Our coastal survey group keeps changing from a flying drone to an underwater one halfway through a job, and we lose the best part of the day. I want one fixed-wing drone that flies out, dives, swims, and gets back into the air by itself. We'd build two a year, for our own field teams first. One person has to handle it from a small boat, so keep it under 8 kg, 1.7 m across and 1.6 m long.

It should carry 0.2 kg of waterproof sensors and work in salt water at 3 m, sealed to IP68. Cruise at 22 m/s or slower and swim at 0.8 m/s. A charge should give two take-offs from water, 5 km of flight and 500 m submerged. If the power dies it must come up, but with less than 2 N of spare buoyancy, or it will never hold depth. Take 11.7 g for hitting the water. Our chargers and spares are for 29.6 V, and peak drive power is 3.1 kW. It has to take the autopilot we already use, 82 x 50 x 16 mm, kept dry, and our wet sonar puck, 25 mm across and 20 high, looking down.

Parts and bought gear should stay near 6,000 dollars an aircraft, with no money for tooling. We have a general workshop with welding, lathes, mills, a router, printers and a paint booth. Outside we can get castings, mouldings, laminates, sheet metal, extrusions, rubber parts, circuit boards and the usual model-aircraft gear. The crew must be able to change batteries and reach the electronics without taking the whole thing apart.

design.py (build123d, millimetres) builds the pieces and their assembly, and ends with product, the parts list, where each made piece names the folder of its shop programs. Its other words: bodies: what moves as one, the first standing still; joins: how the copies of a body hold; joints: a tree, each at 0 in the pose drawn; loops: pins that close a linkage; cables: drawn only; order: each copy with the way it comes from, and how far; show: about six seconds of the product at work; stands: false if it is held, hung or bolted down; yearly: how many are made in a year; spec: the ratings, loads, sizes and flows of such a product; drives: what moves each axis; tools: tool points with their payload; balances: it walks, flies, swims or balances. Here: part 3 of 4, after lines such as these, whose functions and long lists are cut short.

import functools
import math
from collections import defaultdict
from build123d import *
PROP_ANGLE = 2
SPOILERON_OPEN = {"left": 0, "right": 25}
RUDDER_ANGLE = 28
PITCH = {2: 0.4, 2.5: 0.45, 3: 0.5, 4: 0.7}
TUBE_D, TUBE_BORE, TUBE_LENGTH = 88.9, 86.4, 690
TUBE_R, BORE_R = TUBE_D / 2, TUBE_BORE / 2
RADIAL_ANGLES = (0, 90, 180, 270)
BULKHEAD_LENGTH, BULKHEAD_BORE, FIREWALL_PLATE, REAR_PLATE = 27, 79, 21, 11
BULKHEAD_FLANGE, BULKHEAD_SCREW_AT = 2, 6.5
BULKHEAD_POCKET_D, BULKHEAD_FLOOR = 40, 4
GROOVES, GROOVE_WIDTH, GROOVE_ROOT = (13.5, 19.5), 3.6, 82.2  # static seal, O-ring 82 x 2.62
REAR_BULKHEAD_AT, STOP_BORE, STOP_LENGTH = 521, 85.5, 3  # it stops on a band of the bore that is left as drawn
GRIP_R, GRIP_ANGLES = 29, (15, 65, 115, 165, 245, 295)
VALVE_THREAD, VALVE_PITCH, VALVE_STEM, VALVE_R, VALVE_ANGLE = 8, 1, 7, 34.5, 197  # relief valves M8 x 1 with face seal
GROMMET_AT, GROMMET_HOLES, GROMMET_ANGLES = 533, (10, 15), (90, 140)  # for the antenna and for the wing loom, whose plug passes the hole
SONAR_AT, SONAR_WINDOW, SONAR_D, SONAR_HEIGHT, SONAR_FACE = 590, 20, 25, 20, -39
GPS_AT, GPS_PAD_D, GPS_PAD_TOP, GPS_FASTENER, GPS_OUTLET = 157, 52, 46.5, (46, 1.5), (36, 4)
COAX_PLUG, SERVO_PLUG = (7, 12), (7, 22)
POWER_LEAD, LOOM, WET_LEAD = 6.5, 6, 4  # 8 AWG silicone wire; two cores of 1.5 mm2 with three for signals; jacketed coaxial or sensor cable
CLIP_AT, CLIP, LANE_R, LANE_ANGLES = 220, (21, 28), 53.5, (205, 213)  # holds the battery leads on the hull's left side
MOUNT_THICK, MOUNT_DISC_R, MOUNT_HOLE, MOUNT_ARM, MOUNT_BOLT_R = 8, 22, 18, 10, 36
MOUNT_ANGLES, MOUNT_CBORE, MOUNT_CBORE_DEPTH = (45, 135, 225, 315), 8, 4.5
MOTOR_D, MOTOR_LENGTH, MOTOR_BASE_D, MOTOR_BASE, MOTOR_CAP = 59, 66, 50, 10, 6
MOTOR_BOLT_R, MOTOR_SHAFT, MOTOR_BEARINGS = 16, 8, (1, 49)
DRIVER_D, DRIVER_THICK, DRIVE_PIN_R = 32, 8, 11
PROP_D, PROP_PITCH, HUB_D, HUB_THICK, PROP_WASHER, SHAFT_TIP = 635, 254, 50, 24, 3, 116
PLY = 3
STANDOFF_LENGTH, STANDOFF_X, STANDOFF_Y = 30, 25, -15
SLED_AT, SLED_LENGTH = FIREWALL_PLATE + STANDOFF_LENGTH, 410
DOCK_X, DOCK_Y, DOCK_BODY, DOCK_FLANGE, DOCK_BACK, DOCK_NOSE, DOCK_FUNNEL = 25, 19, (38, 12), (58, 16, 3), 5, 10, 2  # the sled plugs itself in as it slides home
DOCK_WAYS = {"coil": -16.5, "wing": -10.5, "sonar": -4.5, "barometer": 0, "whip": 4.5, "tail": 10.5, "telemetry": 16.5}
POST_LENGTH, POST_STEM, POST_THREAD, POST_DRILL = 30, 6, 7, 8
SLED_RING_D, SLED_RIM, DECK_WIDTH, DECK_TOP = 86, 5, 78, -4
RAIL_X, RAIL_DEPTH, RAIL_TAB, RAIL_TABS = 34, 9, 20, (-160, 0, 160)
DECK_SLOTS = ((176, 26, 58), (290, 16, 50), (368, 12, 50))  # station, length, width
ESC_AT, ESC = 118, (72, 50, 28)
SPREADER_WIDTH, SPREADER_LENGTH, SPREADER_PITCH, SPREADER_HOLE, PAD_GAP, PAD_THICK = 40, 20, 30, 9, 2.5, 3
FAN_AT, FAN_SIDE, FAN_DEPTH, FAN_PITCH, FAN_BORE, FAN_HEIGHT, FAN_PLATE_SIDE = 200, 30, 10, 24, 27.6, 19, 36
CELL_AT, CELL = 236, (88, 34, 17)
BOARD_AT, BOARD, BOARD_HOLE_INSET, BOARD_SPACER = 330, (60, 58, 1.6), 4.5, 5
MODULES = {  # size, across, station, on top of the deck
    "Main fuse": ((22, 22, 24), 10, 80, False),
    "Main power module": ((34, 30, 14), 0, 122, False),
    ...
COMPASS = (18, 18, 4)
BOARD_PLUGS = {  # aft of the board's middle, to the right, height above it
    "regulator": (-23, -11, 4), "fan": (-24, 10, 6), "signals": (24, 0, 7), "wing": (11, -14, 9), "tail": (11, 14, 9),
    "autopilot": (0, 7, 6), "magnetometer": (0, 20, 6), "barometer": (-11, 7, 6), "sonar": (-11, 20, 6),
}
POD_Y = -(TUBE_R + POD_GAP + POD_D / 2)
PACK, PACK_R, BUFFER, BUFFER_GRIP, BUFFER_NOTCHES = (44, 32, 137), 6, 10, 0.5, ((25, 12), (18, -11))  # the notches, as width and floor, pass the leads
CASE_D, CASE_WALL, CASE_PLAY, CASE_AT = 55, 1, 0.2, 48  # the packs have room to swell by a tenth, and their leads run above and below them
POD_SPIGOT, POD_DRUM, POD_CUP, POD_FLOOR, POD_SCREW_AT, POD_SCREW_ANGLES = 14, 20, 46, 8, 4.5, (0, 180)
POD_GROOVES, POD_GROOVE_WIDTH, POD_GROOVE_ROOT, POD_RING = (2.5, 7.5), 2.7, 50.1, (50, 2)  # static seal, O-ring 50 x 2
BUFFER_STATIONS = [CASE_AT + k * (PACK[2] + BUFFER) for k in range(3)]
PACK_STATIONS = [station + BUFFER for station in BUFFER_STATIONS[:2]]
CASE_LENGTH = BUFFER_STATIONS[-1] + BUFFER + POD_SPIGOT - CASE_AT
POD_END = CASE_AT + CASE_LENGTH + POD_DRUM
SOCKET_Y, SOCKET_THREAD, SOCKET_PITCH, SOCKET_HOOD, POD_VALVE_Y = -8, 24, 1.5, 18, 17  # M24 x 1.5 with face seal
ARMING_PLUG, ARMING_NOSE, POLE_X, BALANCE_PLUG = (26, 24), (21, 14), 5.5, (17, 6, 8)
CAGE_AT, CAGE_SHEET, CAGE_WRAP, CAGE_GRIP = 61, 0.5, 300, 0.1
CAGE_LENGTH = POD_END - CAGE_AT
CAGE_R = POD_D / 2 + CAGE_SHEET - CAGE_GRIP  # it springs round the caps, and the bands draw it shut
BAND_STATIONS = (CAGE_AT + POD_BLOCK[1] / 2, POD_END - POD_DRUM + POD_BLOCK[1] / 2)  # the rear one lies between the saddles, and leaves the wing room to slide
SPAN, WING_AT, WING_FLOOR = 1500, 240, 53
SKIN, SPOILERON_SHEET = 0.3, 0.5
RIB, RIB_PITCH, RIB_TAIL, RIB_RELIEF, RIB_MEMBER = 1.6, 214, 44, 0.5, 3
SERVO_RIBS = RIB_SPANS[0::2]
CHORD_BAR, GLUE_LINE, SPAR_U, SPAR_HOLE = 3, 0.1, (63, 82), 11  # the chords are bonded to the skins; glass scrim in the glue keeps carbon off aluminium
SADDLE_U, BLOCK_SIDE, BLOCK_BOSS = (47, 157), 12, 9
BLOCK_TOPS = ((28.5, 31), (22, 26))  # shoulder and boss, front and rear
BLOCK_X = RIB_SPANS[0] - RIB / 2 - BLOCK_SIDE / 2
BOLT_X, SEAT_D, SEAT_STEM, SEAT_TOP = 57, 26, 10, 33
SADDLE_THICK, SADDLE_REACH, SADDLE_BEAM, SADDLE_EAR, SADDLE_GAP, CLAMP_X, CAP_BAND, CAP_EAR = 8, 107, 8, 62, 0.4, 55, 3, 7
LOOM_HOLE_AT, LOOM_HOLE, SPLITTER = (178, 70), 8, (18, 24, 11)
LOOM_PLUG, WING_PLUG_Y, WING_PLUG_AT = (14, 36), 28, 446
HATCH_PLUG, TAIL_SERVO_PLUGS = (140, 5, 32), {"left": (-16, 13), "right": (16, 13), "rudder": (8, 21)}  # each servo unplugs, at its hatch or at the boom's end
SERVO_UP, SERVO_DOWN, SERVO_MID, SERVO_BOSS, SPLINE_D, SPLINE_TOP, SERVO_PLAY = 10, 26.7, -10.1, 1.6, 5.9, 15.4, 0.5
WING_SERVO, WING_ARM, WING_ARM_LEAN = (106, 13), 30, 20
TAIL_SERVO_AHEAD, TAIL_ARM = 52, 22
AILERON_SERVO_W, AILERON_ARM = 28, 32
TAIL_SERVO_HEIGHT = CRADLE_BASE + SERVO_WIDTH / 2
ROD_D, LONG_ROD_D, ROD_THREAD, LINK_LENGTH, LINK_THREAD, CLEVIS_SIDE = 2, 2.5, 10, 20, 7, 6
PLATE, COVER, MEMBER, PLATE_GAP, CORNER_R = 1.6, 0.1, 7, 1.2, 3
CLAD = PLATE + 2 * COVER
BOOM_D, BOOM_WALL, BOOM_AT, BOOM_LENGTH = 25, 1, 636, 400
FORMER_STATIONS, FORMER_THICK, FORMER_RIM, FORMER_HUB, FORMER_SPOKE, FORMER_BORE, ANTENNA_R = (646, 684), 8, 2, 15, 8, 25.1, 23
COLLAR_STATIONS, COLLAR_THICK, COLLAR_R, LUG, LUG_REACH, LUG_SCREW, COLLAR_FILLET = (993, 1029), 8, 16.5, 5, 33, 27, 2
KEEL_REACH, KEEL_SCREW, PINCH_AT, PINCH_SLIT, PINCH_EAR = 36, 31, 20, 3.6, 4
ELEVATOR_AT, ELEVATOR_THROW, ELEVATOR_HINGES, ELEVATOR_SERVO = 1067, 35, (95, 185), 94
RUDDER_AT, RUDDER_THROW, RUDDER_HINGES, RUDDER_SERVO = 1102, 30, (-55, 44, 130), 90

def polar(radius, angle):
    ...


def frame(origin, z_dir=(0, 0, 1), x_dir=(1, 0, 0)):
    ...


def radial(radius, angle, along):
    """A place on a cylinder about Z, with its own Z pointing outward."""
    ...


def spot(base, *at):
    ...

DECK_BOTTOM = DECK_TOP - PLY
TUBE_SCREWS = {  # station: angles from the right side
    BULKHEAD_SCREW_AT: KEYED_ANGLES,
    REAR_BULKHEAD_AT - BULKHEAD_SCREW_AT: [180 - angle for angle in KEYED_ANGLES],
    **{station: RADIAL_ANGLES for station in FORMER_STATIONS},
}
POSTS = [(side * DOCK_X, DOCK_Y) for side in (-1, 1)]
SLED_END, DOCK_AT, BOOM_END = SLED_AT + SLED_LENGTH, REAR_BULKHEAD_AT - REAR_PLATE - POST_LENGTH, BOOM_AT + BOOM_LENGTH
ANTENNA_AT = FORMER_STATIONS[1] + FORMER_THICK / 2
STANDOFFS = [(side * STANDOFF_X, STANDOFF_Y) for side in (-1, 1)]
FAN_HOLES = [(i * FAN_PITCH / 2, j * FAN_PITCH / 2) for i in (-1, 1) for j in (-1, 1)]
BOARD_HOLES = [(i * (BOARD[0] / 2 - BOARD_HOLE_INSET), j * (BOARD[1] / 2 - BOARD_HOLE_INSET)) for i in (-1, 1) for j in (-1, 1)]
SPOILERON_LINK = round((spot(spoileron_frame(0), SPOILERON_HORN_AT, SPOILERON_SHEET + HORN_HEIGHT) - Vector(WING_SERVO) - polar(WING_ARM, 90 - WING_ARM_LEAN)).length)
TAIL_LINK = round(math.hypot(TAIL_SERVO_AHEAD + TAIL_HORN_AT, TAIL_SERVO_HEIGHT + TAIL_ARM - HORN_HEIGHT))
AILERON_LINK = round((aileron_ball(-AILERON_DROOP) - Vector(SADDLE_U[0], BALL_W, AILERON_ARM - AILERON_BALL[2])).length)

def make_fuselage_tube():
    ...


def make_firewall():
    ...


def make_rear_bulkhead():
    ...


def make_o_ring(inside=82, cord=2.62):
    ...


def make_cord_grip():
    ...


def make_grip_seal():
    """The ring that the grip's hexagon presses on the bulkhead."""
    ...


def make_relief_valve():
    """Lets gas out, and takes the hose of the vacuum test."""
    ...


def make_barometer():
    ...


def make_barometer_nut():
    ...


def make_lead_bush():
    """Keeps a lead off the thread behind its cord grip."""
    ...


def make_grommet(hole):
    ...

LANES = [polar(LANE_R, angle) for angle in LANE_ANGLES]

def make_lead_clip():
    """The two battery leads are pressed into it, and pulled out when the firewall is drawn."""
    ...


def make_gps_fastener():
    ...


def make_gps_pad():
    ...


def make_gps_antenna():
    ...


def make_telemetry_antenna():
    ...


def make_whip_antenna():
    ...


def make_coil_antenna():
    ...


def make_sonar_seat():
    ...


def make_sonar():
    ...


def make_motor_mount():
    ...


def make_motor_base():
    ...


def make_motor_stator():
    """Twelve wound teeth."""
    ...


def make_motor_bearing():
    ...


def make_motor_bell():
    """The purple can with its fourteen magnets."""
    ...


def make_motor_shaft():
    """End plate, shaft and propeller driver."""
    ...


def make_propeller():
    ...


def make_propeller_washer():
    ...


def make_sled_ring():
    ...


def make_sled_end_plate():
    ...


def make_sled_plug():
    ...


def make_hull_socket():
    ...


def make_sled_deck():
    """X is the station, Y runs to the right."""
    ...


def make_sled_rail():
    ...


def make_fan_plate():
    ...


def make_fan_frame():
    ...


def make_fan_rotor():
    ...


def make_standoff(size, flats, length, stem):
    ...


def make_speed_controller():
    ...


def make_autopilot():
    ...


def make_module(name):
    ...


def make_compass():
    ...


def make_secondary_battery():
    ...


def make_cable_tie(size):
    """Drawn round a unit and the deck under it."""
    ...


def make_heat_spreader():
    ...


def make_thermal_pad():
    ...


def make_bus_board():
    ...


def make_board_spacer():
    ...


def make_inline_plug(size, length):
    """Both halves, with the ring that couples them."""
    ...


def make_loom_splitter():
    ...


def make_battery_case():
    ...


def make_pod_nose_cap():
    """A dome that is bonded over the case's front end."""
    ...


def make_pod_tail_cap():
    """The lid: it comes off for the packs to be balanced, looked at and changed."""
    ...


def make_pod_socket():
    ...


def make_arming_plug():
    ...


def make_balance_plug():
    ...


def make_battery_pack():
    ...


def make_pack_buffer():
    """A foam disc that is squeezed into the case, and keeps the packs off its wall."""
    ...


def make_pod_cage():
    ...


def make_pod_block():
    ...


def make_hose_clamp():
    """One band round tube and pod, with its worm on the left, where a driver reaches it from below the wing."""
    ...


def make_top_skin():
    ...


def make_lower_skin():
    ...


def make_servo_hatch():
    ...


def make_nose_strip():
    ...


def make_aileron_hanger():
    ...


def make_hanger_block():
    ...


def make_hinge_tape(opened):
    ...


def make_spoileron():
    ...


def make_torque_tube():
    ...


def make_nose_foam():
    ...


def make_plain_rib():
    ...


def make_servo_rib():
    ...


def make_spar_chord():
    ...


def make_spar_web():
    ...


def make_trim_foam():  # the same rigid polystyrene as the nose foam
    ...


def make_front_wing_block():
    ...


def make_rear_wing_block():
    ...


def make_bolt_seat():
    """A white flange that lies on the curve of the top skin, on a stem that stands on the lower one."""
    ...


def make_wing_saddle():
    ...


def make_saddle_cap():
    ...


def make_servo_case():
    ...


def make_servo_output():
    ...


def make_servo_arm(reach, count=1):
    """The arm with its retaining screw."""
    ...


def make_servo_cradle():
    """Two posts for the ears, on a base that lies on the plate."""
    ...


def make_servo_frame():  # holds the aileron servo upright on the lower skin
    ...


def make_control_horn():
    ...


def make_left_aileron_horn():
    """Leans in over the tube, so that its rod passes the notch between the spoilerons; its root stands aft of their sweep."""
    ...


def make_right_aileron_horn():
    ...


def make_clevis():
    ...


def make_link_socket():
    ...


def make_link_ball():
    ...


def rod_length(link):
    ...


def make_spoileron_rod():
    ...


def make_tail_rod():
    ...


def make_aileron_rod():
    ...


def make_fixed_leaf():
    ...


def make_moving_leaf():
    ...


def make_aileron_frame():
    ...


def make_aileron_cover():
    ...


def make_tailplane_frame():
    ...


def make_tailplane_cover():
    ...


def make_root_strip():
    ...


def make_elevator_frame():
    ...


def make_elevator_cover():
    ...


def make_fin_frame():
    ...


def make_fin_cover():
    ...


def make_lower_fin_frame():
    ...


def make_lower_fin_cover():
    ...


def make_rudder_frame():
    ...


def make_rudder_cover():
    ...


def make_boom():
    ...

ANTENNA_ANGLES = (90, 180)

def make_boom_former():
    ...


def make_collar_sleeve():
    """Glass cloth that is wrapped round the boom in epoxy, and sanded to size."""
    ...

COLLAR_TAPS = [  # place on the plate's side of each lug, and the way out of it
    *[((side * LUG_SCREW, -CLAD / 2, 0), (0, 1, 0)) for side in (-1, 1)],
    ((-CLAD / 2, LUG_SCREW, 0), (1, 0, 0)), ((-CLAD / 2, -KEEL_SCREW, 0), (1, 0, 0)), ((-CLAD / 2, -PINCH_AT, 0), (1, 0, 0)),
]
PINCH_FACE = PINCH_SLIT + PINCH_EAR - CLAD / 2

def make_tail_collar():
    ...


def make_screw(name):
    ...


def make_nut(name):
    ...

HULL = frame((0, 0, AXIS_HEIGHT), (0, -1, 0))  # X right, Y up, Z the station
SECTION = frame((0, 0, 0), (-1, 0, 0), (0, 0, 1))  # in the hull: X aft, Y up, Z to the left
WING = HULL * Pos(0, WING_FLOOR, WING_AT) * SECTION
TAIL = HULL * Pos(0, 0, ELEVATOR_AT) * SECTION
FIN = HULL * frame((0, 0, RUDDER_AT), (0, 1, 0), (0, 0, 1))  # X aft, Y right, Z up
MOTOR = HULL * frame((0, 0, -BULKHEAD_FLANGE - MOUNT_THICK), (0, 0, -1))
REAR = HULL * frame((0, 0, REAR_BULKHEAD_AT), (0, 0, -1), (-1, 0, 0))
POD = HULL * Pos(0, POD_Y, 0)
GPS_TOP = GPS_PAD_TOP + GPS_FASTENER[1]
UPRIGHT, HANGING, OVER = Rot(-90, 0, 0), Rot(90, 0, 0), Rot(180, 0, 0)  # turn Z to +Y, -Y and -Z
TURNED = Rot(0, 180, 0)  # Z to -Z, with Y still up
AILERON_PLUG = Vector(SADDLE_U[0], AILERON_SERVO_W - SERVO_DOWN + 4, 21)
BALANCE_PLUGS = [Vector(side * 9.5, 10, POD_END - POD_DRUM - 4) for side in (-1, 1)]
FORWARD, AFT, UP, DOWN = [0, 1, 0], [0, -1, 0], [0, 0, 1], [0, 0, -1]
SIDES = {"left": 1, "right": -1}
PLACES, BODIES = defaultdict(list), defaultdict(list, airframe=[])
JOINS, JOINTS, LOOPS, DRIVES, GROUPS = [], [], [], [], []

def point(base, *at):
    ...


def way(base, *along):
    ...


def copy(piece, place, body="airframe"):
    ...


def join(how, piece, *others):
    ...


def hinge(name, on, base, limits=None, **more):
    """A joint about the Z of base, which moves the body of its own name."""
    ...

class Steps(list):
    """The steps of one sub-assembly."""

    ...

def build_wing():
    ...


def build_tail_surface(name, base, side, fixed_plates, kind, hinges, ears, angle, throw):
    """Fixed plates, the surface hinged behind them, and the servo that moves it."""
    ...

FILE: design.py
def build_boom():
    """The formers' glue cures while they are screwed into the tube, which is their jig."""
    steps = Steps()
    boom = steps.put(copy("Boom", HULL * Pos(0, 0, BOOM_AT)))
    for station in FORMER_STATIONS[::-1]:
        join("glue", steps.put(copy("Boom former", HULL * Pos(0, 0, station)), FORWARD, 70), boom)
    for piece, angle in zip(("Whip antenna", "Coil antenna"), ANTENNA_ANGLES):
        place = HULL * Rot(0, 0, angle) * Pos(ANTENNA_R, 0, ANTENNA_AT)
        steps.put(copy(piece, place), AFT, 10)
        steps.screw("Button screw M3x16", [place * Pos(0, 0, 8)])
    sleeves = [steps.put(copy("Collar sleeve", HULL * Pos(0, 0, station)), AFT, 90) for station in COLLAR_STATIONS]
    join("glue", boom, *sleeves)
    for station, sleeve in zip(COLLAR_STATIONS, sleeves):
        join("clamp", steps.put(copy("Tail collar", HULL * Pos(0, 0, station)), AFT, 90), sleeve)
        steps.screw("Cap screw M3x14", [HULL * frame((PINCH_FACE, -PINCH_AT, station), (1, 0, 0), (0, 0, 1))])
    lugs = [[HULL * Pos(0, 0, station) * frame(at, out, (0, 0, 1)) * Pos(0, 0, CLAD) for station in COLLAR_STATIONS] for at, out in COLLAR_TAPS[:4]]
    steps.put(build_tail_surface("rudder", FIN, 1, ("Fin", "Lower fin"), "Rudder", RUDDER_HINGES, RUDDER_SERVO, RUDDER_ANGLE, RUDDER_THROW), AFT, 150)
    steps.screw("Button screw M3x8", lugs[2] + lugs[3])
    for (hand, side), places in zip(SIDES.items(), lugs):
        half = build_tail_surface(hand + " elevator", TAIL, side, ("Tailplane",), "Elevator", ELEVATOR_HINGES, ELEVATOR_SERVO, 0, ELEVATOR_THROW)
        steps.put(half, way(TAIL, 0, 0, side), 60)
        steps.screw("Button screw M3x8", [place * Pos(0, 0, PLATE) for place in places])
    return steps.done("boom and tail")


def sealed_bulkhead(piece, base, grips, bushes):
    """Every lead is sealed in its grip on the bench. The grips stand on one face, and the bushes lie in the other."""
    steps = Steps()
    plate = steps.put(copy(piece, base))
    join("glue", plate, *steps.put([copy("Lead bush", bushes * Pos(polar(GRIP_R, angle)) * OVER) for angle in GRIP_ANGLES], way(bushes), 25))
    for angle in GRIP_ANGLES:
        place = grips * Rot(0, 0, angle) * Pos(GRIP_R, 0)
        steps.put([copy("Cord grip", place), copy("Grip seal", place)], way(grips), 40)
    for groove in GROOVES:
        steps.put(copy("O-ring", base * Pos(0, 0, groove + GROOVE_WIDTH / 2)), way(base), 25)
    return steps


def build_rear_bulkhead():
    steps = sealed_bulkhead("Rear bulkhead", REAR, REAR * TURNED, REAR * Pos(0, 0, REAR_PLATE))
    steps.put(copy("Barometer", REAR * OVER), AFT, 30)
    steps.put(copy("Barometer nut", REAR * Pos(0, 0, BULKHEAD_FLOOR)), FORWARD, 40)
    steps.put([copy("Socket post", REAR * Pos(x, y, REAR_PLATE)) for x, y in POSTS], FORWARD, 30)
    place = REAR * Pos(0, DOCK_Y, REAR_PLATE + POST_LENGTH)
    steps.put(copy("Hull socket", place), FORWARD, 20)
    steps.screw("Button screw M3x10", [place * Pos(x, 0, DOCK_FLANGE[2]) for x, _ in POSTS])
    return steps.done("rear bulkhead")


def on_deck(across, station, on_top=True):
    return HULL * frame((across, DECK_TOP if on_top else DECK_BOTTOM, station), (0, 1 if on_top else -1, 0), (0, 0, 1))


def build_sled():
    steps = Steps()
    deck = steps.put(copy("Sled deck", on_deck(0, 0) * Pos(0, 0, -PLY)))
    for side in (-1, 1):
        join("glue", deck, steps.put(copy("Sled rail", HULL * Pos(side * RAIL_X, DECK_BOTTOM, SLED_AT + SLED_LENGTH / 2) * SECTION), DOWN, 10))
    for piece, station, come_from in (("Sled ring", SLED_AT, FORWARD), ("Sled end plate", SLED_END - PLY, AFT)):
        join("glue", deck, steps.put(copy(piece, HULL * Pos(0, 0, station)), come_from, 10))

    fan, place = Steps(), HULL * Pos(0, DECK_TOP + FAN_HEIGHT, FAN_AT)
    join("glue", deck, fan.put(copy("Fan plate", place * Pos(0, 0, -PLY))))
    fan.put([copy("Fan frame", place), copy("Fan rotor", place)], AFT, 15)
    fan.screw("Cap screw M3x18", [place * Pos(x, y, FAN_DEPTH) for x, y in FAN_HOLES], nut="Lock nut M3", grip=FAN_DEPTH + PLY)
    steps.put(fan.done("fan"), UP, 20)

    spacers = [on_deck(0, BOARD_AT) * Pos(x, y, 0) for x, y in BOARD_HOLES]
    steps.put([copy("Board spacer", place) for place in spacers], UP, 10)
    steps.put(copy("Bus board", on_deck(0, BOARD_AT) * Pos(0, 0, BOARD_SPACER)), UP, 20)
    steps.screw("Cap screw M3x14", [place * Pos(0, 0, BOARD_SPACER + BOARD[2]) for place in spacers], nut="Lock nut M3", grip=BOARD[2] + BOARD_SPACER + PLY)

    for piece, tie, station, tie_at, on_top in (("Speed controller", "Controller tie", ESC_AT, ESC_AT + ESC[0] / 2 - 6, True), ("Secondary battery", "Battery tie", CELL_AT, CELL_AT - 12, False)):
        unit = steps.put(copy(piece, on_deck(0, station, on_top)), UP if on_top else DOWN, 30)
        join("tie", steps.put(copy(tie, on_deck(0, tie_at, on_top) * frame((0, 0, 0), (1, 0, 0), (0, 1, 0))), in_place="tied"), unit, deck)
        join("glue", unit, deck)  # hook-and-loop tape
    for k in (-1, 0):
        place = HULL * Pos(0, 0, ESC_AT + k * SPREADER_PITCH)
        spreader = steps.put(copy("Heat spreader", place), UP, 20)
        join("glue", spreader, "Speed controller-1", steps.put(copy("Thermal pad", place), UP, 10))
    for name, (_, across, station, on_top) in MODULES.items():  # on foam tape that peels off
        join("glue", deck, steps.put(copy(name, on_deck(across, station, on_top)), UP if on_top else DOWN, 30))
    size, across, station, _ = MODULES["Autopilot"]
    join("glue", "Autopilot-1", steps.put(copy("Magnetometer", on_deck(across, station) * Pos(0, 0, size[2])), UP, 20))
    steps.put(copy("Sled plug", HULL * Pos(0, DOCK_Y, SLED_END)), AFT, 15)
    steps.screw("Cap screw M3x14", [HULL * Pos(x, y, SLED_END + DOCK_FLANGE[2]) for x, y in POSTS], nut="Lock nut M3", grip=DOCK_FLANGE[2] + PLY)
    return steps.done("sled")

def build_nose():
    motor, turned = Steps(), MOTOR * Rot(0, 0, PROP_ANGLE)
    unit = [copy("Motor base", MOTOR), copy("Motor shaft", turned, "propeller"), copy("Motor stator", MOTOR), copy("Motor bell", turned, "propeller")]
    motor.put(unit + [copy("Motor bearing", MOTOR * Pos(0, 0, at)) for at in MOTOR_BEARINGS])
    motor.put(copy("Motor mount", MOTOR * OVER), AFT, 15)
    motor.screw("Cap screw M4x10", [MOTOR * OVER * Pos(polar(MOTOR_BOLT_R, angle)) * Pos(0, 0, MOUNT_THICK - MOUNT_CBORE_DEPTH) for angle in RADIAL_ANGLES])
    hinge("propeller", "airframe", MOTOR)
    DRIVES.append({"joint": "propeller", "by": ["Motor stator-1", "Motor bell-1"], "rated": 4, "peak": 5, "speed": 36000})

    wet = HULL * Pos(0, 0, -BULKHEAD_FLANGE)
    steps = sealed_bulkhead("Firewall", HULL, HULL * Pos(0, 0, FIREWALL_PLATE), wet * TURNED)
    steps.put(copy("Relief valve", wet * Pos(polar(VALVE_R, VALVE_ANGLE)) * OVER), FORWARD, 15)
    steps.put([copy("Standoff", HULL * Pos(x, y, FIREWALL_PLATE)) for x, y in STANDOFFS], AFT, 40)
    steps.put(motor.done("motor"), FORWARD, 20)
    steps.screw("Cap screw M4x16", [MOTOR * Pos(polar(MOUNT_BOLT_R, angle)) for angle in MOUNT_ANGLES])
    steps.put(build_sled(), AFT, 20)
    steps.screw("Button screw M4x8", [HULL * Pos(x, y, SLED_AT + PLY) for x, y in STANDOFFS])
    return steps.done("firewall and sled")


def build_pod():
    """With two screws out, the tail cap draws off: the packs are then balance-charged by their own plugs, or pulled out."""
    stack, lid, steps = Steps(), Steps(), Steps()
    buffers = [stack.put(copy("Pack buffer", POD * Pos(0, 0, BUFFER_STATIONS[0])))]
    for pack_at, buffer_at in zip(PACK_STATIONS, BUFFER_STATIONS[1:]):
        pack = stack.put(copy("Battery pack", POD * Pos(0, 0, pack_at)), AFT)
        buffers.append(stack.put(copy("Pack buffer", POD * Pos(0, 0, buffer_at)), AFT))
        join("glue", pack, *buffers[-2:])
    place, face = POD * Pos(0, 0, POD_END - POD_DRUM) * TURNED, POD * Pos(0, 0, POD_END)
    tail = lid.put(copy("Pod tail cap", place))
    for groove in POD_GROOVES:
        lid.put(copy("Pod O-ring", place * Pos(0, 0, groove + POD_GROOVE_WIDTH / 2)), FORWARD, 20)
    lid.put(copy("Pod socket", face * Pos(0, SOCKET_Y)), AFT, 15)
    lid.put(copy("Relief valve", face * Pos(0, POD_VALVE_Y)), AFT, 30)

    case = steps.put(copy("Battery case", POD * Pos(0, 0, CASE_AT)))
    nose = steps.put(copy("Pod nose cap", POD * Pos(0, 0, CASE_AT)), FORWARD, 30)
    cage = steps.put(copy("Pod cage", POD * Pos(0, 0, CAGE_AT)), FORWARD, CAGE_LENGTH + 40)
    join("glue", nose, case, cage)
    steps.put(stack.done("packs"), AFT, CASE_LENGTH + POD_DRUM)
    join("press", case, *buffers)
    steps.put([copy("Balance plug", POD * Pos(at)) for at in BALANCE_PLUGS], AFT, 30)
    steps.put(lid.done("pod lid"), AFT, POD_DRUM + POD_SPIGOT + 5)
    steps.screw("Button screw M3x8", [POD * radial(CAGE_R, angle, POD_END - POD_SCREW_AT) for angle in POD_SCREW_ANGLES])
    for cap, station in zip((nose, tail), BAND_STATIONS):
        join("glue", cap, steps.put(copy("Pod block", HULL * Pos(0, 0, station)), UP, 10))
    return steps.done("battery pod")


def tube_screws(steps, *stations):
    steps.screw("Button screw M4x8", [HULL * radial(TUBE_R, angle, station) for station in stations for angle in TUBE_SCREWS[station]])


def antenna_socket(angle):
    """On the side of an antenna's foot, with Z pointing out of it."""
    return Rot(0, 0, angle) * frame((ANTENNA_R + 4, -4, ANTENNA_AT + 4.2), (0, -1, 0))


def build_aircraft():
    steps = Steps()
    tube = steps.put(copy("Fuselage tube", HULL))
    steps.put(build_rear_bulkhead(), FORWARD, REAR_BULKHEAD_AT + 40)  # from the front, behind its wet leads and their plugs, so that its O-rings miss the wet bay's openings
    tube_screws(steps, REAR_BULKHEAD_AT - BULKHEAD_SCREW_AT)

    sonar, place = Steps(), on_deck(0, SONAR_AT) * Pos(0, 0, -DECK_TOP)
    join("glue", sonar.put(copy("Sonar seat", place)), tube, sonar.put(copy("Sonar", place * Pos(0, 0, SONAR_FACE)), UP, 15))
    steps.put(sonar.done("sonar"), AFT, TUBE_LENGTH - SONAR_AT + 30)
    places = [HULL * radial(TUBE_R, angle, GROMMET_AT) for angle in GROMMET_ANGLES]
    steps.put(copy("Coax plug", places[0] * Pos(0, 0, -7) * OVER), UP, 30)
    grommets = [steps.put(copy(piece, place), way(place), 8) for piece, place in zip(("Grommet", "Loom grommet"), places)]
    join("snap", tube, *grommets)
    join("snap", steps.put(copy("Telemetry antenna", places[0]), UP, 12), grommets[0])
    steps.put(build_boom(), AFT, 70)
    tube_screws(steps, *FORMER_STATIONS)
    steps.put([copy("Coax plug", HULL * antenna_socket(angle)) for angle in ANTENNA_ANGLES], AFT, 15)
    steps.put(copy("Loom plug", HULL * Pos(0, 0, BOOM_END)), [-1, 0, -1], 30)
    for x, y in TAIL_SERVO_PLUGS.values():
        steps.put(copy("Servo plug", HULL * Pos(x, y, BOOM_END)), [x, 0, y], 15)
    steps.put(build_nose(), FORWARD, DOCK_AT + 10)
    tube_screws(steps, BULKHEAD_SCREW_AT)

    for u in SADDLE_U:
        place = HULL * Pos(0, 0, WING_AT + u)
        join("clamp", tube, steps.put(copy("Wing saddle", place), UP, 60), steps.put(copy("Saddle cap", place), DOWN, 60))
        steps.screw("Cap screw M4x16", [place * Pos(side * CLAMP_X, -SADDLE_GAP - CAP_EAR) * HANGING for side in (-1, 1)])
    steps.put(build_pod(), DOWN, 30)
    for station in BAND_STATIONS:
        join("clamp", steps.put(copy("Hose clamp", HULL * Pos(0, 0, station)), in_place="opened"), tube, "Pod cage-1")
    join("glue", tube, steps.put(copy("Lead clip", HULL * Pos(0, 0, CLIP_AT)), way(HULL, *polar(1, sum(LANE_ANGLES) / 2)), 20))
    place = on_deck(0, GPS_AT) * Pos(0, 0, -DECK_TOP)
    pad = steps.put(copy("GPS pad", place), UP, 20)
    join("glue", pad, tube, fastener := steps.put(copy("GPS fastener", place * Pos(0, 0, GPS_PAD_TOP)), UP, 20))
    join("glue", fastener, steps.put(copy("GPS antenna", place * Pos(0, 0, GPS_TOP)), UP, 20))
    steps.put(copy("Coax plug", HULL * Pos(0, GPS_TOP + GPS_OUTLET[1], GPS_AT - GPS_OUTLET[0]) * OVER), FORWARD, 15)

    steps.put(build_wing(), UP, 130)
    for screw, u, spans, (_, top) in zip(("Button screw M4x40", "Button screw M4x35"), SADDLE_U, ((BOLT_X, BLOCK_X), (BLOCK_X,)), BLOCK_TOPS):
        steps.screw(screw, [WING * Pos(u, top, side * span) * UPRIGHT for span in spans for side in (-1, 1)])
    steps.put(copy("Loom plug", HULL * Pos(-LOOM_HOLE_AT[1], WING_PLUG_Y, WING_PLUG_AT)), [-1, 0, 0], 20)
    hub = MOTOR * Rot(0, 0, PROP_ANGLE) * Pos(0, 0, MOTOR_LENGTH + DRIVER_THICK)
    for piece, at in (("Propeller", 0), ("Propeller washer", HUB_THICK), ("Propeller nut", HUB_THICK + PROP_WASHER)):
        steps.put(copy(piece, hub * Pos(0, 0, at), "propeller"), FORWARD, 50)
    steps.put(copy("Arming plug", POD * Pos(0, SOCKET_Y, POD_END + SOCKET_HOOD)), AFT, 20)
    return [*GROUPS, *steps]


ORDER = build_aircraft()


# ================================================================ wiring
def cable(size, finish, base, *corners):
    """A lead from its first point to its last, bent round each corner between them."""
    points = [Vector(corner) for corner in corners]
    lines = [b - a for a, b in zip(points, points[1:])]
    wants = [0, *[4 * size * math.tan(math.radians(a.get_angle(b)) / 2) for a, b in zip(lines, lines[1:])], 0]
    shares = [min(1, 0.98 * line.length / max(a + b, 0.01)) for line, a, b in zip(lines, wants, wants[1:])]
    stops = [(points[0], lines[0])]
    for k in range(1, len(lines)):
        reach = max(wants[k] * min(shares[k - 1:k + 1]), 0.5)
        stops += [(points[k] - lines[k - 1].normalized() * reach, lines[k - 1]), (points[k] + lines[k].normalized() * reach, lines[k])]
    stops.append((points[-1], lines[-1]))
    return {"d": size, "finish": finish + " rubber", "through": [["airframe", point(base, *at), way(base, *line.normalized())] for at, line in stops]}


def ring(radius, angle, station):
    return polar(radius, angle) + Vector(0, 0, station)


def grip(angle, station, shift=(0, 0)):
    return ring(GRIP_R, angle, station) + Vector(shift)


def socket(name, end, across=0):
    """A point in the front (-1) or rear (1) face of a module on the sled."""
    (length, _, height), x, station, on_top = MODULES[name]
    return Vector(x + across, DECK_TOP + height / 2 if on_top else DECK_BOTTOM - height / 2, station + end * length / 2)


def lead_out(name, end, across, length):
    """That point, and one straight out from it."""
    return socket(name, end, across), socket(name, end, across) + Vector(0, 0, end * length)


def plug(name, rise):
    """The top of a plug on the bus board, and a point above it."""
    aft, x, height = BOARD_PLUGS[name]
    top = Vector(x, DECK_TOP + BOARD_SPACER + BOARD[2] + height, BOARD_AT + aft)
    return top, top + Vector(0, rise, 0)


def dock(name, hull_side, length):
    """A way of the sled's plug or of the hull's socket, and a point straight out from it."""
    at = Vector(DOCK_WAYS[name], DOCK_Y, DOCK_AT + DOCK_BACK if hull_side else SLED_END - DOCK_BACK)
    return at, at + Vector(0, 0, length if hull_side else -length)


def wiring():
    esc_front, esc_rear, pilot_top = ESC_AT - ESC[0] / 2, ESC_AT + ESC[0] / 2, DECK_TOP + MODULES["Autopilot"][0][2]
    first_slot, middle_slot, last_slot = (slot[0] for slot in DECK_SLOTS)
    motor_side = -BULKHEAD_FLANGE - MOUNT_THICK - MOTOR_BASE + 4
    leads = []

    def lead(size, finish, *corners, base=HULL):
        leads.append(cable(size, finish, base, *corners))

    # In the pod: the packs' leads start at their inner ends
    gap, skin = PACK_STATIONS[0] + PACK[2], PACK[1] / 2
    lead(POWER_LEAD, "red", (0, 0, gap), (0, 0, PACK_STATIONS[1]), base=POD)
    for side, finish, start, at in zip((1, -1), ("red", "black"), (gap - 20, PACK_STATIONS[1] + 4), BALANCE_PLUGS[::-1]):
        x, lane = side * 3.5, -skin - POWER_LEAD / 2 - 0.2
        lead(POWER_LEAD, finish, (x, -skin, start), (x, lane, start + 12), (x, lane, BUFFER_STATIONS[-1] + 7), (side * POLE_X, SOCKET_Y, POD_END - POD_FLOOR - 8),
             (side * POLE_X, SOCKET_Y, POD_END - POD_FLOOR), base=POD)
        lead(3, "white", (at.X, skin, start), (at.X, skin + 2, start + 8), (at.X, skin + 2, BUFFER_STATIONS[-1] + 4), at - Vector(0, 0, 5), at, base=POD)

    # Main power
    fuse_front, fuse_rear = (socket("Main fuse", end).Z for end in (-1, 1))
    pole = POD_END + SOCKET_HOOD + ARMING_PLUG[1]
    for side, finish, angle, lane, loop, turn in ((1, "red", 295, LANES[1], pole + 24, ring(68, 272, 0)), (-1, "black", 245, LANES[0], pole + 36, ring(65, 222, 0))):
        x, y, module = side * POLE_X, POD_Y + SOCKET_Y, socket("Main power module", -1, side * 7.5)
        inboard = [grip(angle, fuse_front)] if side > 0 else [grip(angle, 70), module - Vector(0, 0, 12), module]
        lead(POWER_LEAD, finish, (x, y, pole), (x, y, loop), (lane.X, lane.Y, loop), (lane.X, lane.Y, 44), turn + Vector(0, 0, 12), turn + Vector(0, 0, -23), grip(angle, -23), *inboard)
        if side > 0:
            lead(POWER_LEAD, finish, (module.X, module.Y, fuse_rear), module)
        out = socket("Main power module", 1, side * 7.5) - Vector(0, 3.5, 0)
        lead(POWER_LEAD, finish, out, (out.X, out.Y, first_slot + 7), (side * 20, 20.5, first_slot + 7), (side * 20, 20.5, esc_rear))
        lead(3, finish, *lead_out("Servo regulator", 1, 6 + side * 2.5, 12), *[plug("regulator", 0)[0] + Vector(side * 2.5, 0, -ahead) for ahead in (14, 4)])
    for angle, out, back, x in ((15, 25, 74, 16), (65, 52, 90, 0), (115, 128, 106, -16)):
        lead(POWER_LEAD, "black", (x, 14, esc_front), (x, 14, esc_front - 9), grip(angle, SLED_AT + 1), grip(angle, -11), ring(62, out, -56), ring(90, back, -56), ring(90, back, motor_side),
             ring(MOTOR_BASE_D / 2, back, motor_side))

    # The servo rail, and the receiver on it
    stud = socket("Main fuse", -1, -MODULES["Main fuse"][0][1] / 2) + Vector(0, 6, 5)
    lead(2.2, "red", stud, stud + Vector(-23, 0, 0), *lead_out("Servo fuse", -1, 0, 10)[::-1])
    lead(2.2, "red", *lead_out("Servo fuse", 1, 0, 36), (-24, 3, first_slot - 9), *lead_out("Servo regulator", -1, -7, 10)[::-1])
    lead(2.2, "black", *lead_out("Main power module", 1, -13, 8), (-20.5, -20, first_slot + 9), (-20.5, 3, first_slot + 9), *lead_out("Servo regulator", -1, -3.5, 10)[::-1])
    lead(1.8, "red", *lead_out("Servo regulator", -1, 5.5, 9), *lead_out("Control receiver", -1, -7, 8)[::-1])

    # The autopilot's rail
    switch_in, switch_out = socket("Remote switch", -1), socket("Remote switch", 1)
    lead(2.6, "red", (switch_in.X, switch_in.Y, CELL_AT + CELL[0] / 2), switch_in)
    lead(2.2, "red", switch_out, (switch_out.X, switch_out.Y, socket("Secondary power module", -1).Z))
    lead(1.8, "red", *lead_out("Secondary power module", 1, 0, 12), *lead_out("Autopilot", -1, 11, 8)[::-1])

    # Signals on the sled
    lead(1.8, "orange", *lead_out("Main power module", 1, 13, 14), (27, -18, first_slot), (27, -20, last_slot - 22), (22, -18, last_slot - 2), (17, 4, last_slot - 2), socket("Autopilot", -1, 17))
    lead(1.6, "orange", *lead_out("Control receiver", 1, -1, 13), *lead_out("Remote switch", -1, 5, 13)[::-1])
    lead(1.6, "orange", *lead_out("Multiplexer", 1, 5, 23), *lead_out("Autopilot", -1, -6, 9)[::-1])
    lead(1.6, "orange", *lead_out("Control receiver", 1, -10, 11), (2, -11, middle_slot + 4), *lead_out("Multiplexer", -1, 6, 8)[::-1])
    lead(1.8, "orange", *lead_out("Multiplexer", -1, -5, 20), (-22, -13, middle_slot - 6), (-22, -13, first_slot + 22), (-16, -12, first_slot), (-16, 8, first_slot), (-16, 8, esc_rear))
    lead(1.6, "brown", *lead_out("Telemetry radio", -1, -10, 19), *lead_out("Autopilot", -1, 5, 9)[::-1])
    lead(1.6, "brown", *lead_out("GPS receiver", -1, 4, 26), *lead_out("Autopilot", -1, -12, 9)[::-1])
    lead(1.6, "brown", *lead_out("Control receiver", 1, 9, 10), (28, 21, BOARD_AT - 24), (28, 21, 388), (17, 21, 402), (17, pilot_top, 402))
    lead(2.4, "brown", *plug("signals", 11), (-17, 22, 388), (-17, pilot_top, 388))
    lead(1.6, "brown", *plug("autopilot", 12), (7, 21, 360), (17, 21, 388), (17, pilot_top, 388))
    compass = Vector(0, pilot_top + COMPASS[2] / 2, MODULES["Autopilot"][2] - COMPASS[0] / 2)
    lead(1.6, "brown", *plug("magnetometer", 9), (21, 16, 360), compass + Vector(0, 2, -26), compass + Vector(0, 0, -8), compass)
    fan = Vector(0, DECK_TOP + FAN_HEIGHT + FAN_SIDE / 2 - 0.6, FAN_AT + FAN_DEPTH)
    lead(1.6, "red", fan, fan + Vector(0, 0, 12), (10, 19, middle_slot), *plug("fan", 10)[::-1])
    lead(WET_LEAD, "black", (0, GPS_TOP + GPS_OUTLET[1], GPS_AT - GPS_OUTLET[0] - COAX_PLUG[1]), (0, GPS_TOP + GPS_OUTLET[1], 90), ring(53, 108, 56), ring(53, 150, 20), ring(54, 160, -16),
         grip(165, -16), grip(165, 60), (-29, 3, esc_front - 4), (-29, 3, esc_rear - 4), (-26.5, 3, first_slot + 1), (-27, -22, first_slot + 1), (-27, -22, last_slot - 10), *lead_out("GPS receiver", -1, -6, 10)[::-1])

    # From the sled's units to its plug
    high = DOCK_Y + 13
    for name in ("wing", "tail"):
        lead(LOOM, "teal", *plug(name, 20), (DOCK_WAYS[name], high, 420), *dock(name, False, 10)[::-1])
    for name, across in (("coil", 0), ("whip", 8)):
        out = socket("Control receiver", -1, across)
        lead(2, "black", out, out - Vector(0, 0, 12), (out.X, 22, out.Z - 12), (out.X - 12, high + 3, 260), (DOCK_WAYS[name], high + 4, 300), (DOCK_WAYS[name], high + 4, 420), *dock(name, False, 10)[::-1])
    lead(2, "black", *lead_out("Telemetry radio", -1, 8, 14), (23, 26, last_slot + 3), (23, 25, 406), (DOCK_WAYS["telemetry"], DOCK_Y + 1, 420), *dock("telemetry", False, 10)[::-1])
    for name, rise in (("sonar", 17), ("barometer", 22)):
        lead(1.8, "brown", *plug(name, rise), (DOCK_WAYS[name], plug(name, rise)[1].Y, 345), (DOCK_WAYS[name], plug(name, rise)[1].Y, 420), *dock(name, False, 10)[::-1])

    # From the hull's socket through the rear bulkhead; each wet lead but the sonar's ends in a plug
    floor, wing_x, wing_at = REAR_BULKHEAD_AT - REAR_PLATE, -LOOM_HOLE_AT[1], WING_AT + LOOM_HOLE_AT[0]
    whip, coil = ([spot(antenna_socket(angle), 0, 0, COAX_PLUG[1] + out) for out in (16, 0)] for angle in ANTENNA_ANGLES)
    across = GROMMET_ANGLES[1]
    outboard = {
        "wing": (LOOM, "teal", 115, grip(115, GROMMET_AT + 42), ring(-16, across, GROMMET_AT + 42), ring(-16, across, GROMMET_AT), ring(TUBE_R + 20, across, GROMMET_AT),
                 (wing_x, WING_PLUG_Y, GROMMET_AT - 36), (wing_x, WING_PLUG_Y, WING_PLUG_AT + LOOM_PLUG[1])),
        "tail": (LOOM, "teal", 65, grip(65, 585), (0, 0, BOOM_AT - 16), (0, 0, BOOM_END)),
        "telemetry": (WET_LEAD, "black", 15, grip(15, GROMMET_AT + 27), (0, 13, GROMMET_AT + 27), (0, 13, GROMMET_AT), (0, TUBE_R - 7 - COAX_PLUG[1], GROMMET_AT)),
        "whip": (WET_LEAD, "black", 295, grip(295, 554), (30, -6, 594), (23, 19, 636), *whip),
        "coil": (WET_LEAD, "black", 165, grip(165, 580), (-20, 22, 636), *coil),
        "sonar": (WET_LEAD, "black", 245, grip(245, 550), (-4, -3, SONAR_AT - 20), (0, -3, SONAR_AT), (0, SONAR_FACE + SONAR_HEIGHT, SONAR_AT)),
    }
    for name, (size, finish, angle, *corners) in outboard.items():
        lead(size, finish, *dock(name, True, 11 if angle > 180 else 8), grip(angle, floor - 8), *corners)
    lead(1.8, "brown", *dock("barometer", True, 8), (0, 0, floor - 11), (0, 0, REAR_BULKHEAD_AT - 14))
    lead(LOOM, "teal", (wing_x, WING_PLUG_Y, WING_PLUG_AT), (wing_x, WING_PLUG_Y, wing_at), (wing_x, WING_FLOOR + SKIN, wing_at))

    # Each servo has a plug of its own
    nose, outlet, (u, w, inboard) = WING_SERVO[0] + SERVO_MID, SERVO_DOWN - 4, HATCH_PLUG
    for side in SIDES.values():
        for span, shift in zip(SERVO_RIBS, (-3, 3)):
            start, lane, near, far = side * (span - RIB / 2 + outlet), LOOM_HOLE_AT[0] + shift, side * (span - inboard), side * (span - inboard - SERVO_PLUG[1])
            lead(2.2, "black", (nose, WING_SERVO[1], start), (nose - 9, WING_SERVO[1], start), (nose - 9, WING_SERVO[1], start + side * 20), (172, 11, start + side * 20),
                 (172, 11, near + side * 10), (u, w, near + side * 10), (u, w, near), base=WING)
            face = LOOM_HOLE_AT[1] + (SPLITTER[1] / 2 if far > LOOM_HOLE_AT[1] else -SPLITTER[1] / 2)
            lane -= 4 * (0 < far < LOOM_HOLE_AT[1])
            lead(2.2, "black", (u, w, far), (u, w, far - side * 9), (lane, 6.5, far - side * 9), (lane, 6.5, face), base=WING)
    low = AILERON_PLUG.Y
    lead(2.2, "black", (SADDLE_U[0], low, -SERVO_MID), AILERON_PLUG, base=WING)
    lead(2.2, "black", AILERON_PLUG + Vector(0, 0, SERVO_PLUG[1]), (SADDLE_U[0], low, 50), (SPAR_U[0] - 4, 9, 52.4), (100, 9, 52.4), (140, 15, LOOM_HOLE_AT[1]), (158, 6, LOOM_HOLE_AT[1]),
         (LOOM_HOLE_AT[0] - SPLITTER[0] / 2, 6, LOOM_HOLE_AT[1]), base=WING)

    height, start = CLAD / 2 + TAIL_SERVO_HEIGHT, BOOM_END + LOOM_PLUG[1]
    for x, y in TAIL_SERVO_PLUGS.values():
        core = Vector(x, y - 14).normalized() * 3.5
        lead(2.2, "black", (core.X, core.Y, start), (core.X, core.Y, start + 9), (x, y, start + 9), (x, y, BOOM_END + SERVO_PLUG[1]))
    front, up, at = RUDDER_AT - TAIL_SERVO_AHEAD + SERVO_MID, RUDDER_SERVO + outlet, TAIL_SERVO_PLUGS["rudder"]
    lead(2.2, "black", (*at, BOOM_END), (*at, front - 30), (height, up - 24, front - 20), (height, up, front - 12), (height, up, front))
    front = ELEVATOR_AT - TAIL_SERVO_AHEAD + SERVO_MID
    for hand, side in SIDES.items():
        out, at = -side * (ELEVATOR_SERVO + outlet), TAIL_SERVO_PLUGS[hand]
        lead(2.2, "black", (*at, BOOM_END), (*at, front - 19), (out, height, front - 15), (out, height, front))
    return leads


if __name__ == "__main__":
    def every(piece, shape):
        return [place * shape for place in PLACES[piece]]

    assembly = Compound(children=[
        *every("Fuselage tube", make_fuselage_tube()),  # Fuselage tube
        *every("Rear bulkhead", make_rear_bulkhead()),  # Rear bulkhead
        *every("Cord grip", make_cord_grip()),  # Cord grip
        *every("Grip seal", make_grip_seal()),  # Grip seal
        *every("Relief valve", make_relief_valve()),  # Relief valve
        *every("O-ring", make_o_ring()),  # O-ring
        *every("Lead bush", make_lead_bush()),  # Lead bush
        *every("Barometer", make_barometer()),  # Barometer
        *every("Barometer nut", make_barometer_nut()),  # Barometer nut
        *every("Socket post", make_standoff(3, 5.5, POST_LENGTH, POST_STEM)),  # Socket post
        *every("Hull socket", make_hull_socket()),  # Hull socket
        *every("Button screw M4x8", make_screw("Button screw M4x8")),  # Button screw M4x8
        *every("Sonar seat", make_sonar_seat()),  # Sonar seat
        *every("Sonar", make_sonar()),  # Sonar
        *every("Grommet", make_grommet(GROMMET_HOLES[0])),  # Grommet
        *every("Loom grommet", make_grommet(GROMMET_HOLES[1])),  # Loom grommet
        *every("Telemetry antenna", make_telemetry_antenna()),  # Telemetry antenna
        *every("Boom", make_boom()),  # Boom
        *every("Boom former", make_boom_former()),  # Boom former
        *every("Whip antenna", make_whip_antenna()),  # Whip antenna
        *every("Button screw M3x16", make_screw("Button screw M3x16")),  # Button screw M3x16
        *every("Coil antenna", make_coil_antenna()),  # Coil antenna
        *every("Collar sleeve", make_collar_sleeve()),  # Collar sleeve
        *every("Tail collar", make_tail_collar()),  # Tail collar
        *every("Cap screw M3x14", make_screw("Cap screw M3x14")),  # Cap screw M3x14
        *every("Fin frame", make_fin_frame()),  # Fin frame
        *every("Fin cover", make_fin_cover()),  # Fin cover
        *every("Lower fin frame", make_lower_fin_frame()),  # Lower fin frame
        *every("Lower fin cover", make_lower_fin_cover()),  # Lower fin cover
        *every("Rudder frame", make_rudder_frame()),  # Rudder frame
        *every("Rudder cover", make_rudder_cover()),  # Rudder cover
        *every("Fixed leaf", make_fixed_leaf()),  # Fixed leaf
        *every("Moving leaf", make_moving_leaf()),  # Moving leaf
        *every("Pan screw M2x6", make_screw("Pan screw M2x6")),  # Pan screw M2x6
        *every("Nut M2", make_nut("Nut M2")),  # Nut M2
        *every("Control horn", make_control_horn()),  # Control horn
        *every("Servo cradle", make_servo_cradle()),  # Servo cradle
        *every("Servo case", make_servo_case()),  # Servo case
        *every("Servo output", make_servo_output()),  # Servo output
        *every("Short servo arm", make_servo_arm(TAIL_ARM)),  # Short servo arm
        *every("Tapping screw", make_screw("Tapping screw")),  # Tapping screw
        *every("Button screw M3x8", make_screw("Button screw M3x8")),  # Button screw M3x8
        *every("Button screw M3x10", make_screw("Button screw M3x10")),  # Button screw M3x10
        *every("Nut M3", make_nut("Nut M3")),  # Nut M3
        *every("Lock nut M3", make_nut("Lock nut M3")),  # Lock nut M3
        *every("Tail rod", make_tail_rod()),  # Tail rod
        *every("Clevis", make_clevis()),  # Clevis
        *every("Tailplane frame", make_tailplane_frame()),  # Tailplane frame
        *every("Tailplane cover", make_tailplane_cover()),  # Tailplane cover
        *every("Root strip", make_root_strip()),  # Root strip
        *every("Elevator frame", make_elevator_frame()),  # Elevator frame
        *every("Elevator cover", make_elevator_cover()),  # Elevator cover
        *every("Motor base", make_motor_base()),  # Motor base
        *every("Motor shaft", make_motor_shaft()),  # Motor shaft
        *every("Motor stator", make_motor_stator()),  # Motor stator
        *every("Motor bell", make_motor_bell()),  # Motor bell
        *every("Motor bearing", make_motor_bearing()),  # Motor bearing
        *every("Motor mount", make_motor_mount()),  # Motor mount
        *every("Cap screw M4x10", make_screw("Cap screw M4x10")),  # Cap screw M4x10
        *every("Firewall", make_firewall()),  # Firewall
        *every("Standoff", make_standoff(4, 7, STANDOFF_LENGTH, 8)),  # Standoff
        *every("Cap screw M4x16", make_screw("Cap screw M4x16")),  # Cap screw M4x16
        *every("Sled deck", make_sled_deck()),  # Sled deck
        *every("Sled rail", make_sled_rail()),  # Sled rail
        *every("Sled ring", make_sled_ring()),  # Sled ring
        *every("Sled end plate", make_sled_end_plate()),  # Sled end plate
        *every("Sled plug", make_sled_plug()),  # Sled plug
        *every("Fan plate", make_fan_plate()),  # Fan plate
        *every("Fan frame", make_fan_frame()),  # Fan frame
        *every("Fan rotor", make_fan_rotor()),  # Fan rotor
        *every("Cap screw M3x18", make_screw("Cap screw M3x18")),  # Cap screw M3x18
        *every("Board spacer", make_board_spacer()),  # Board spacer
        *every("Bus board", make_bus_board()),  # Bus board
        *every("Speed controller", make_speed_controller()),  # Speed controller
        *every("Controller tie", make_cable_tie(ESC)),  # Controller tie
        *every("Secondary battery", make_secondary_battery()),  # Secondary battery
        *every("Battery tie", make_cable_tie(CELL)),  # Battery tie
        *every("Heat spreader", make_heat_spreader()),  # Heat spreader
        *every("Thermal pad", make_thermal_pad()),  # Thermal pad
        *every("Main fuse", make_module("Main fuse")),  # Main fuse
        *every("Servo fuse", make_module("Servo fuse")),  # Servo fuse
        *every("Main power module", make_module("Main power module")),  # Main power module
        *every("Secondary power module", make_module("Secondary power module")),  # Secondary power module
        *every("Multiplexer", make_module("Multiplexer")),  # Multiplexer
        *every("Remote switch", make_module("Remote switch")),  # Remote switch
        *every("Telemetry radio", make_module("Telemetry radio")),  # Telemetry radio
        *every("GPS receiver", make_module("GPS receiver")),  # GPS receiver
        *every("Servo regulator", make_module("Servo regulator")),  # Servo regulator
        *every("Control receiver", make_module("Control receiver")),  # Control receiver
        *every("Autopilot", make_autopilot()),  # Autopilot
        *every("Magnetometer", make_compass()),  # Magnetometer
        *every("Wing saddle", make_wing_saddle()),  # Wing saddle
        *every("Saddle cap", make_saddle_cap()),  # Saddle cap
        *every("Battery case", make_battery_case()),  # Battery case
        *every("Battery pack", make_battery_pack()),  # Battery pack
        *every("Pack buffer", make_pack_buffer()),  # Pack buffer
        *every("Pod nose cap", make_pod_nose_cap()),  # Pod nose cap
        *every("Pod tail cap", make_pod_tail_cap()),  # Pod tail cap
        *every("Pod O-ring", make_o_ring(*POD_RING)),  # Pod O-ring
        *every("Pod socket", make_pod_socket()),  # Pod socket
        *every("Balance plug", make_balance_plug()),  # Balance plug
        *every("Pod cage", make_pod_cage()),  # Pod cage
        *every("Pod block", make_pod_block()),  # Pod block
        *every("Arming plug", make_arming_plug()),  # Arming plug
        *every("Loom plug", make_inline_plug(*LOOM_PLUG)),  # Loom plug
        *every("Servo plug", make_inline_plug(*SERVO_PLUG)),  # Servo plug
        *every("Coax plug", make_inline_plug(*COAX_PLUG)),  # Coax plug
        *every("Lead clip", make_lead_clip()),  # Lead clip
        *every("Loom splitter", make_loom_splitter()),  # Loom splitter
        *every("Hose clamp", make_hose_clamp()),  # Hose clamp
        *every("GPS pad", make_gps_pad()),  # GPS pad
        *every("GPS fastener", make_gps_fastener()),  # GPS fastener
        *every("GPS antenna", make_gps_antenna()),  # GPS antenna
        *every("Lower skin", make_lower_skin()),  # Lower skin
        *every("Servo rib", make_servo_rib()),  # Servo rib
        *every("Long servo arm", make_servo_arm(WING_ARM)),  # Long servo arm
        *every("Servo hatch", make_servo_hatch()),  # Servo hatch
        *every("Plain rib", make_plain_rib()),  # Plain rib
        *every("Spar chord", make_spar_chord()),  # Spar chord
        *every("Spar web", make_spar_web()),  # Spar web
        *every("Nose foam", make_nose_foam()),  # Nose foam
        *every("Trim foam", make_trim_foam()),  # Trim foam
        *every("Front wing block", make_front_wing_block()),  # Front wing block

        *every("Rear wing block", make_rear_wing_block()),  # Rear wing block
        *every("Servo frame", make_servo_frame()),  # Servo frame
        *every("Aileron hanger", make_aileron_hanger()),  # Aileron hanger
        *every("Hanger block", make_hanger_block()),  # Hanger block
        *every("Pan screw M2x4", make_screw("Pan screw M2x4")),  # Pan screw M2x4
        *every("Pan screw M2x5", make_screw("Pan screw M2x5")),  # Pan screw M2x5
        *every("Left hinge tape", make_hinge_tape(SPOILERON_OPEN["left"])),  # Left hinge tape
        *every("Right hinge tape", make_hinge_tape(SPOILERON_OPEN["right"])),  # Right hinge tape
        *every("Top skin", make_top_skin()),  # Top skin
        *every("Nose strip", make_nose_strip()),  # Nose strip
        *every("Bolt seat", make_bolt_seat()),  # Bolt seat
        *every("Double servo arm", make_servo_arm(AILERON_ARM, 2)),  # Double servo arm
        *every("Aileron frame", make_aileron_frame()),  # Aileron frame
        *every("Aileron cover", make_aileron_cover()),  # Aileron cover
        *every("Left aileron horn", make_left_aileron_horn()),  # Left aileron horn
        *every("Pan screw M2x8", make_screw("Pan screw M2x8")),  # Pan screw M2x8
        *every("Link ball", make_link_ball()),  # Link ball
        *every("Aileron rod", make_aileron_rod()),  # Aileron rod
        *every("Link socket", make_link_socket()),  # Link socket
        *every("Pan screw M2x10", make_screw("Pan screw M2x10")),  # Pan screw M2x10
        *every("Pan screw M2x14", make_screw("Pan screw M2x14")),  # Pan screw M2x14
        *every("Right aileron horn", make_right_aileron_horn()),  # Right aileron horn
        *every("Spoileron", make_spoileron()),  # Spoileron
        *every("Torque tube", make_torque_tube()),  # Torque tube
        *every("Spoileron rod", make_spoileron_rod()),  # Spoileron rod
        *every("Button screw M4x40", make_screw("Button screw M4x40")),  # Button screw M4x40
        *every("Button screw M4x35", make_screw("Button screw M4x35")),  # Button screw M4x35
        *every("Propeller", make_propeller()),  # Propeller
        *every("Propeller washer", make_propeller_washer()),  # Propeller washer
        *every("Propeller nut", make_nut("Propeller nut")),  # Propeller nut
    ])

AL, AL_SHEET, AL_HARD, NYLON, STAINLESS = "aluminium 6061-T6", "aluminium 5052-H32", "aluminium 7075-T6", "PA12", "stainless steel 316"
YELLOW, CARBON, BARE, BLACK_ANODISED = "#e6e01e paint", "#26282c paint", "aluminium", "black anodised aluminium"
BLACK, WHITE, BLUE_GREY, GREEN = "black plastic", "white plastic", "#6b7d9c plastic", "#4fae86 plastic"
MOTOR_UNIT = "brushless outrunner motor 59 x 66, 215 KV, 29.6 V 3.1 kW, stainless bearings, coated windings"
SERVO_UNIT = "underwater servo standard 55 g, IP68 to 10 m, lobed shaft seal, potted lead, metal gears, 6 V 2 A, 1.2 N m"
GRIP_UNIT = "nylon cord grip M12 x 1.5 with sealing ring, for one lead of 3.5 to 7 mm, IP68"
DOCK_CONTACTS = "3 coaxial, 4 power 15 A and 14 signal contacts"
HINGE_UNIT, LINK_UNIT, FAN_UNIT = "nylon pinned hinge 16 x 27", "ball link M2.5, ball bored for M2", "axial fan 30 x 30 x 10, 5 V, 7 m3/h"
TAPE = "aramid hinge tape 24 wide"


def made(folder, material, finish, **more):
    return {"folder": folder, "material": material, "finish": finish, **more}


def bought(name, material, finish, grams, *threads, **more):
    return {"bought": name, "material": material, "finish": finish, "grams": grams, **({"threads": list(threads)} if threads else {}), **more}


def thread(male, size, pitch, start, end):
    return {"male": male, "d": size, "pitch": pitch, "from": list(start), "to": list(end)}


def rod_threads(link, size=ROD_D):
    return [thread(True, size, PITCH[size], (0, 0, at), (0, 0, at + ROD_THREAD)) for at in (0, rod_length(link) - ROD_THREAD)]


def link_nut(size):
    return thread(False, size, PITCH[size], (LINK_LENGTH, 0, 0), (LINK_LENGTH - LINK_THREAD - 1, 0, 0))


def standoff(size, flats, length, stem, grams):
    ends = thread(True, size, PITCH[size], (0, 0, 0), (0, 0, -stem)), thread(False, size, PITCH[size], (0, 0, length), (0, 0, length - 10))
    return bought(f"male-female hexagon standoff M{size} x {length} + {stem}, {flats} across flats", "aluminium", BARE, grams, *ends)


product = {
    "name": "EagleRay amphibious fixed-wing drone",
    "yearly": 2,
    "pieces": {
        "Fuselage tube": made("fuselage_tube", AL, YELLOW),
        "Firewall": made("firewall", AL, BARE),
        "Rear bulkhead": made("rear_bulkhead", AL, BARE),
        "Motor mount": made("motor_mount", AL, BLACK_ANODISED),
        "GPS pad": made("gps_pad", NYLON, BLUE_GREY),
        "Lead clip": made("lead_clip", NYLON, BLACK),
        "Sonar seat": made("sonar_seat", NYLON, BLACK),
        "Sled deck": made("sled_deck", "plywood", "plywood"),
        "Sled ring": made("sled_ring", "plywood", "plywood"),
        "Sled end plate": made("sled_end_plate", "plywood", "plywood"),
        "Sled rail": made("sled_rail", "plywood", "plywood"),
        "Fan plate": made("fan_plate", "plywood", "plywood"),
        "Heat spreader": made("heat_spreader", AL, BARE),
        "Bus board": made("bus_board", "FR4", "green plastic"),
        "Battery case": made("battery_case", AL, BLACK_ANODISED),
        "Pod nose cap": made("pod_nose_cap", "PVC", BLUE_GREY),
        "Pod tail cap": made("pod_tail_cap", "PVC", BLUE_GREY),
        "Pack buffer": made("pack_buffer", "foam", "pink foam"),
        "Pod cage": made("pod_cage", AL_SHEET, YELLOW, flexible=True),
        "Pod block": made("pod_block", NYLON, BLACK),
        "Top skin": made("top_skin", AL_SHEET, CARBON),
        "Lower skin": made("lower_skin", AL_SHEET, CARBON),
        "Spoileron": made("spoileron", AL_HARD, CARBON),
        "Torque tube": made("torque_tube", AL, CARBON),
        "Servo hatch": made("servo_hatch", AL_SHEET, CARBON),
        "Nose strip": made("nose_strip", "PET", YELLOW),
        "Plain rib": made("plain_rib", AL, BARE),
        "Servo rib": made("servo_rib", AL, BARE),
        "Spar web": made("spar_web", AL, CARBON),
        "Nose foam": made("nose_foam", "foam", "dark grey foam"),
        "Trim foam": made("trim_foam", "foam", "pink foam"),
        "Front wing block": made("front_wing_block", NYLON, BLACK),
        "Rear wing block": made("rear_wing_block", NYLON, BLACK),
        "Bolt seat": made("bolt_seat", NYLON, WHITE),
        "Servo frame": made("servo_frame", NYLON, BLACK),
        "Wing saddle": made("wing_saddle", AL, BLACK_ANODISED),
        "Saddle cap": made("saddle_cap", AL, BLACK_ANODISED),
        "Aileron hanger": made("aileron_hanger", AL_SHEET, BARE),
        "Hanger block": made("hanger_block", NYLON, BLACK),
        "Left aileron horn": made("left_aileron_horn", NYLON, BLACK),
        "Right aileron horn": made("right_aileron_horn", NYLON, BLACK),
        "Servo cradle": made("servo_cradle", NYLON, BLACK),
        "Spoileron rod": made("spoileron_rod", STAINLESS, "stainless steel", threads=rod_threads(SPOILERON_LINK)),
        "Aileron rod": made("aileron_rod", STAINLESS, "stainless steel", threads=rod_threads(AILERON_LINK, LONG_ROD_D)),
        "Tail rod": made("tail_rod", STAINLESS, "stainless steel", threads=rod_threads(TAIL_LINK)),
        "Boom former": made("boom_former", AL, BLACK_ANODISED),
        "Tail collar": made("tail_collar", AL, BARE),
        "Aileron frame": made("aileron_frame", AL_HARD, YELLOW),
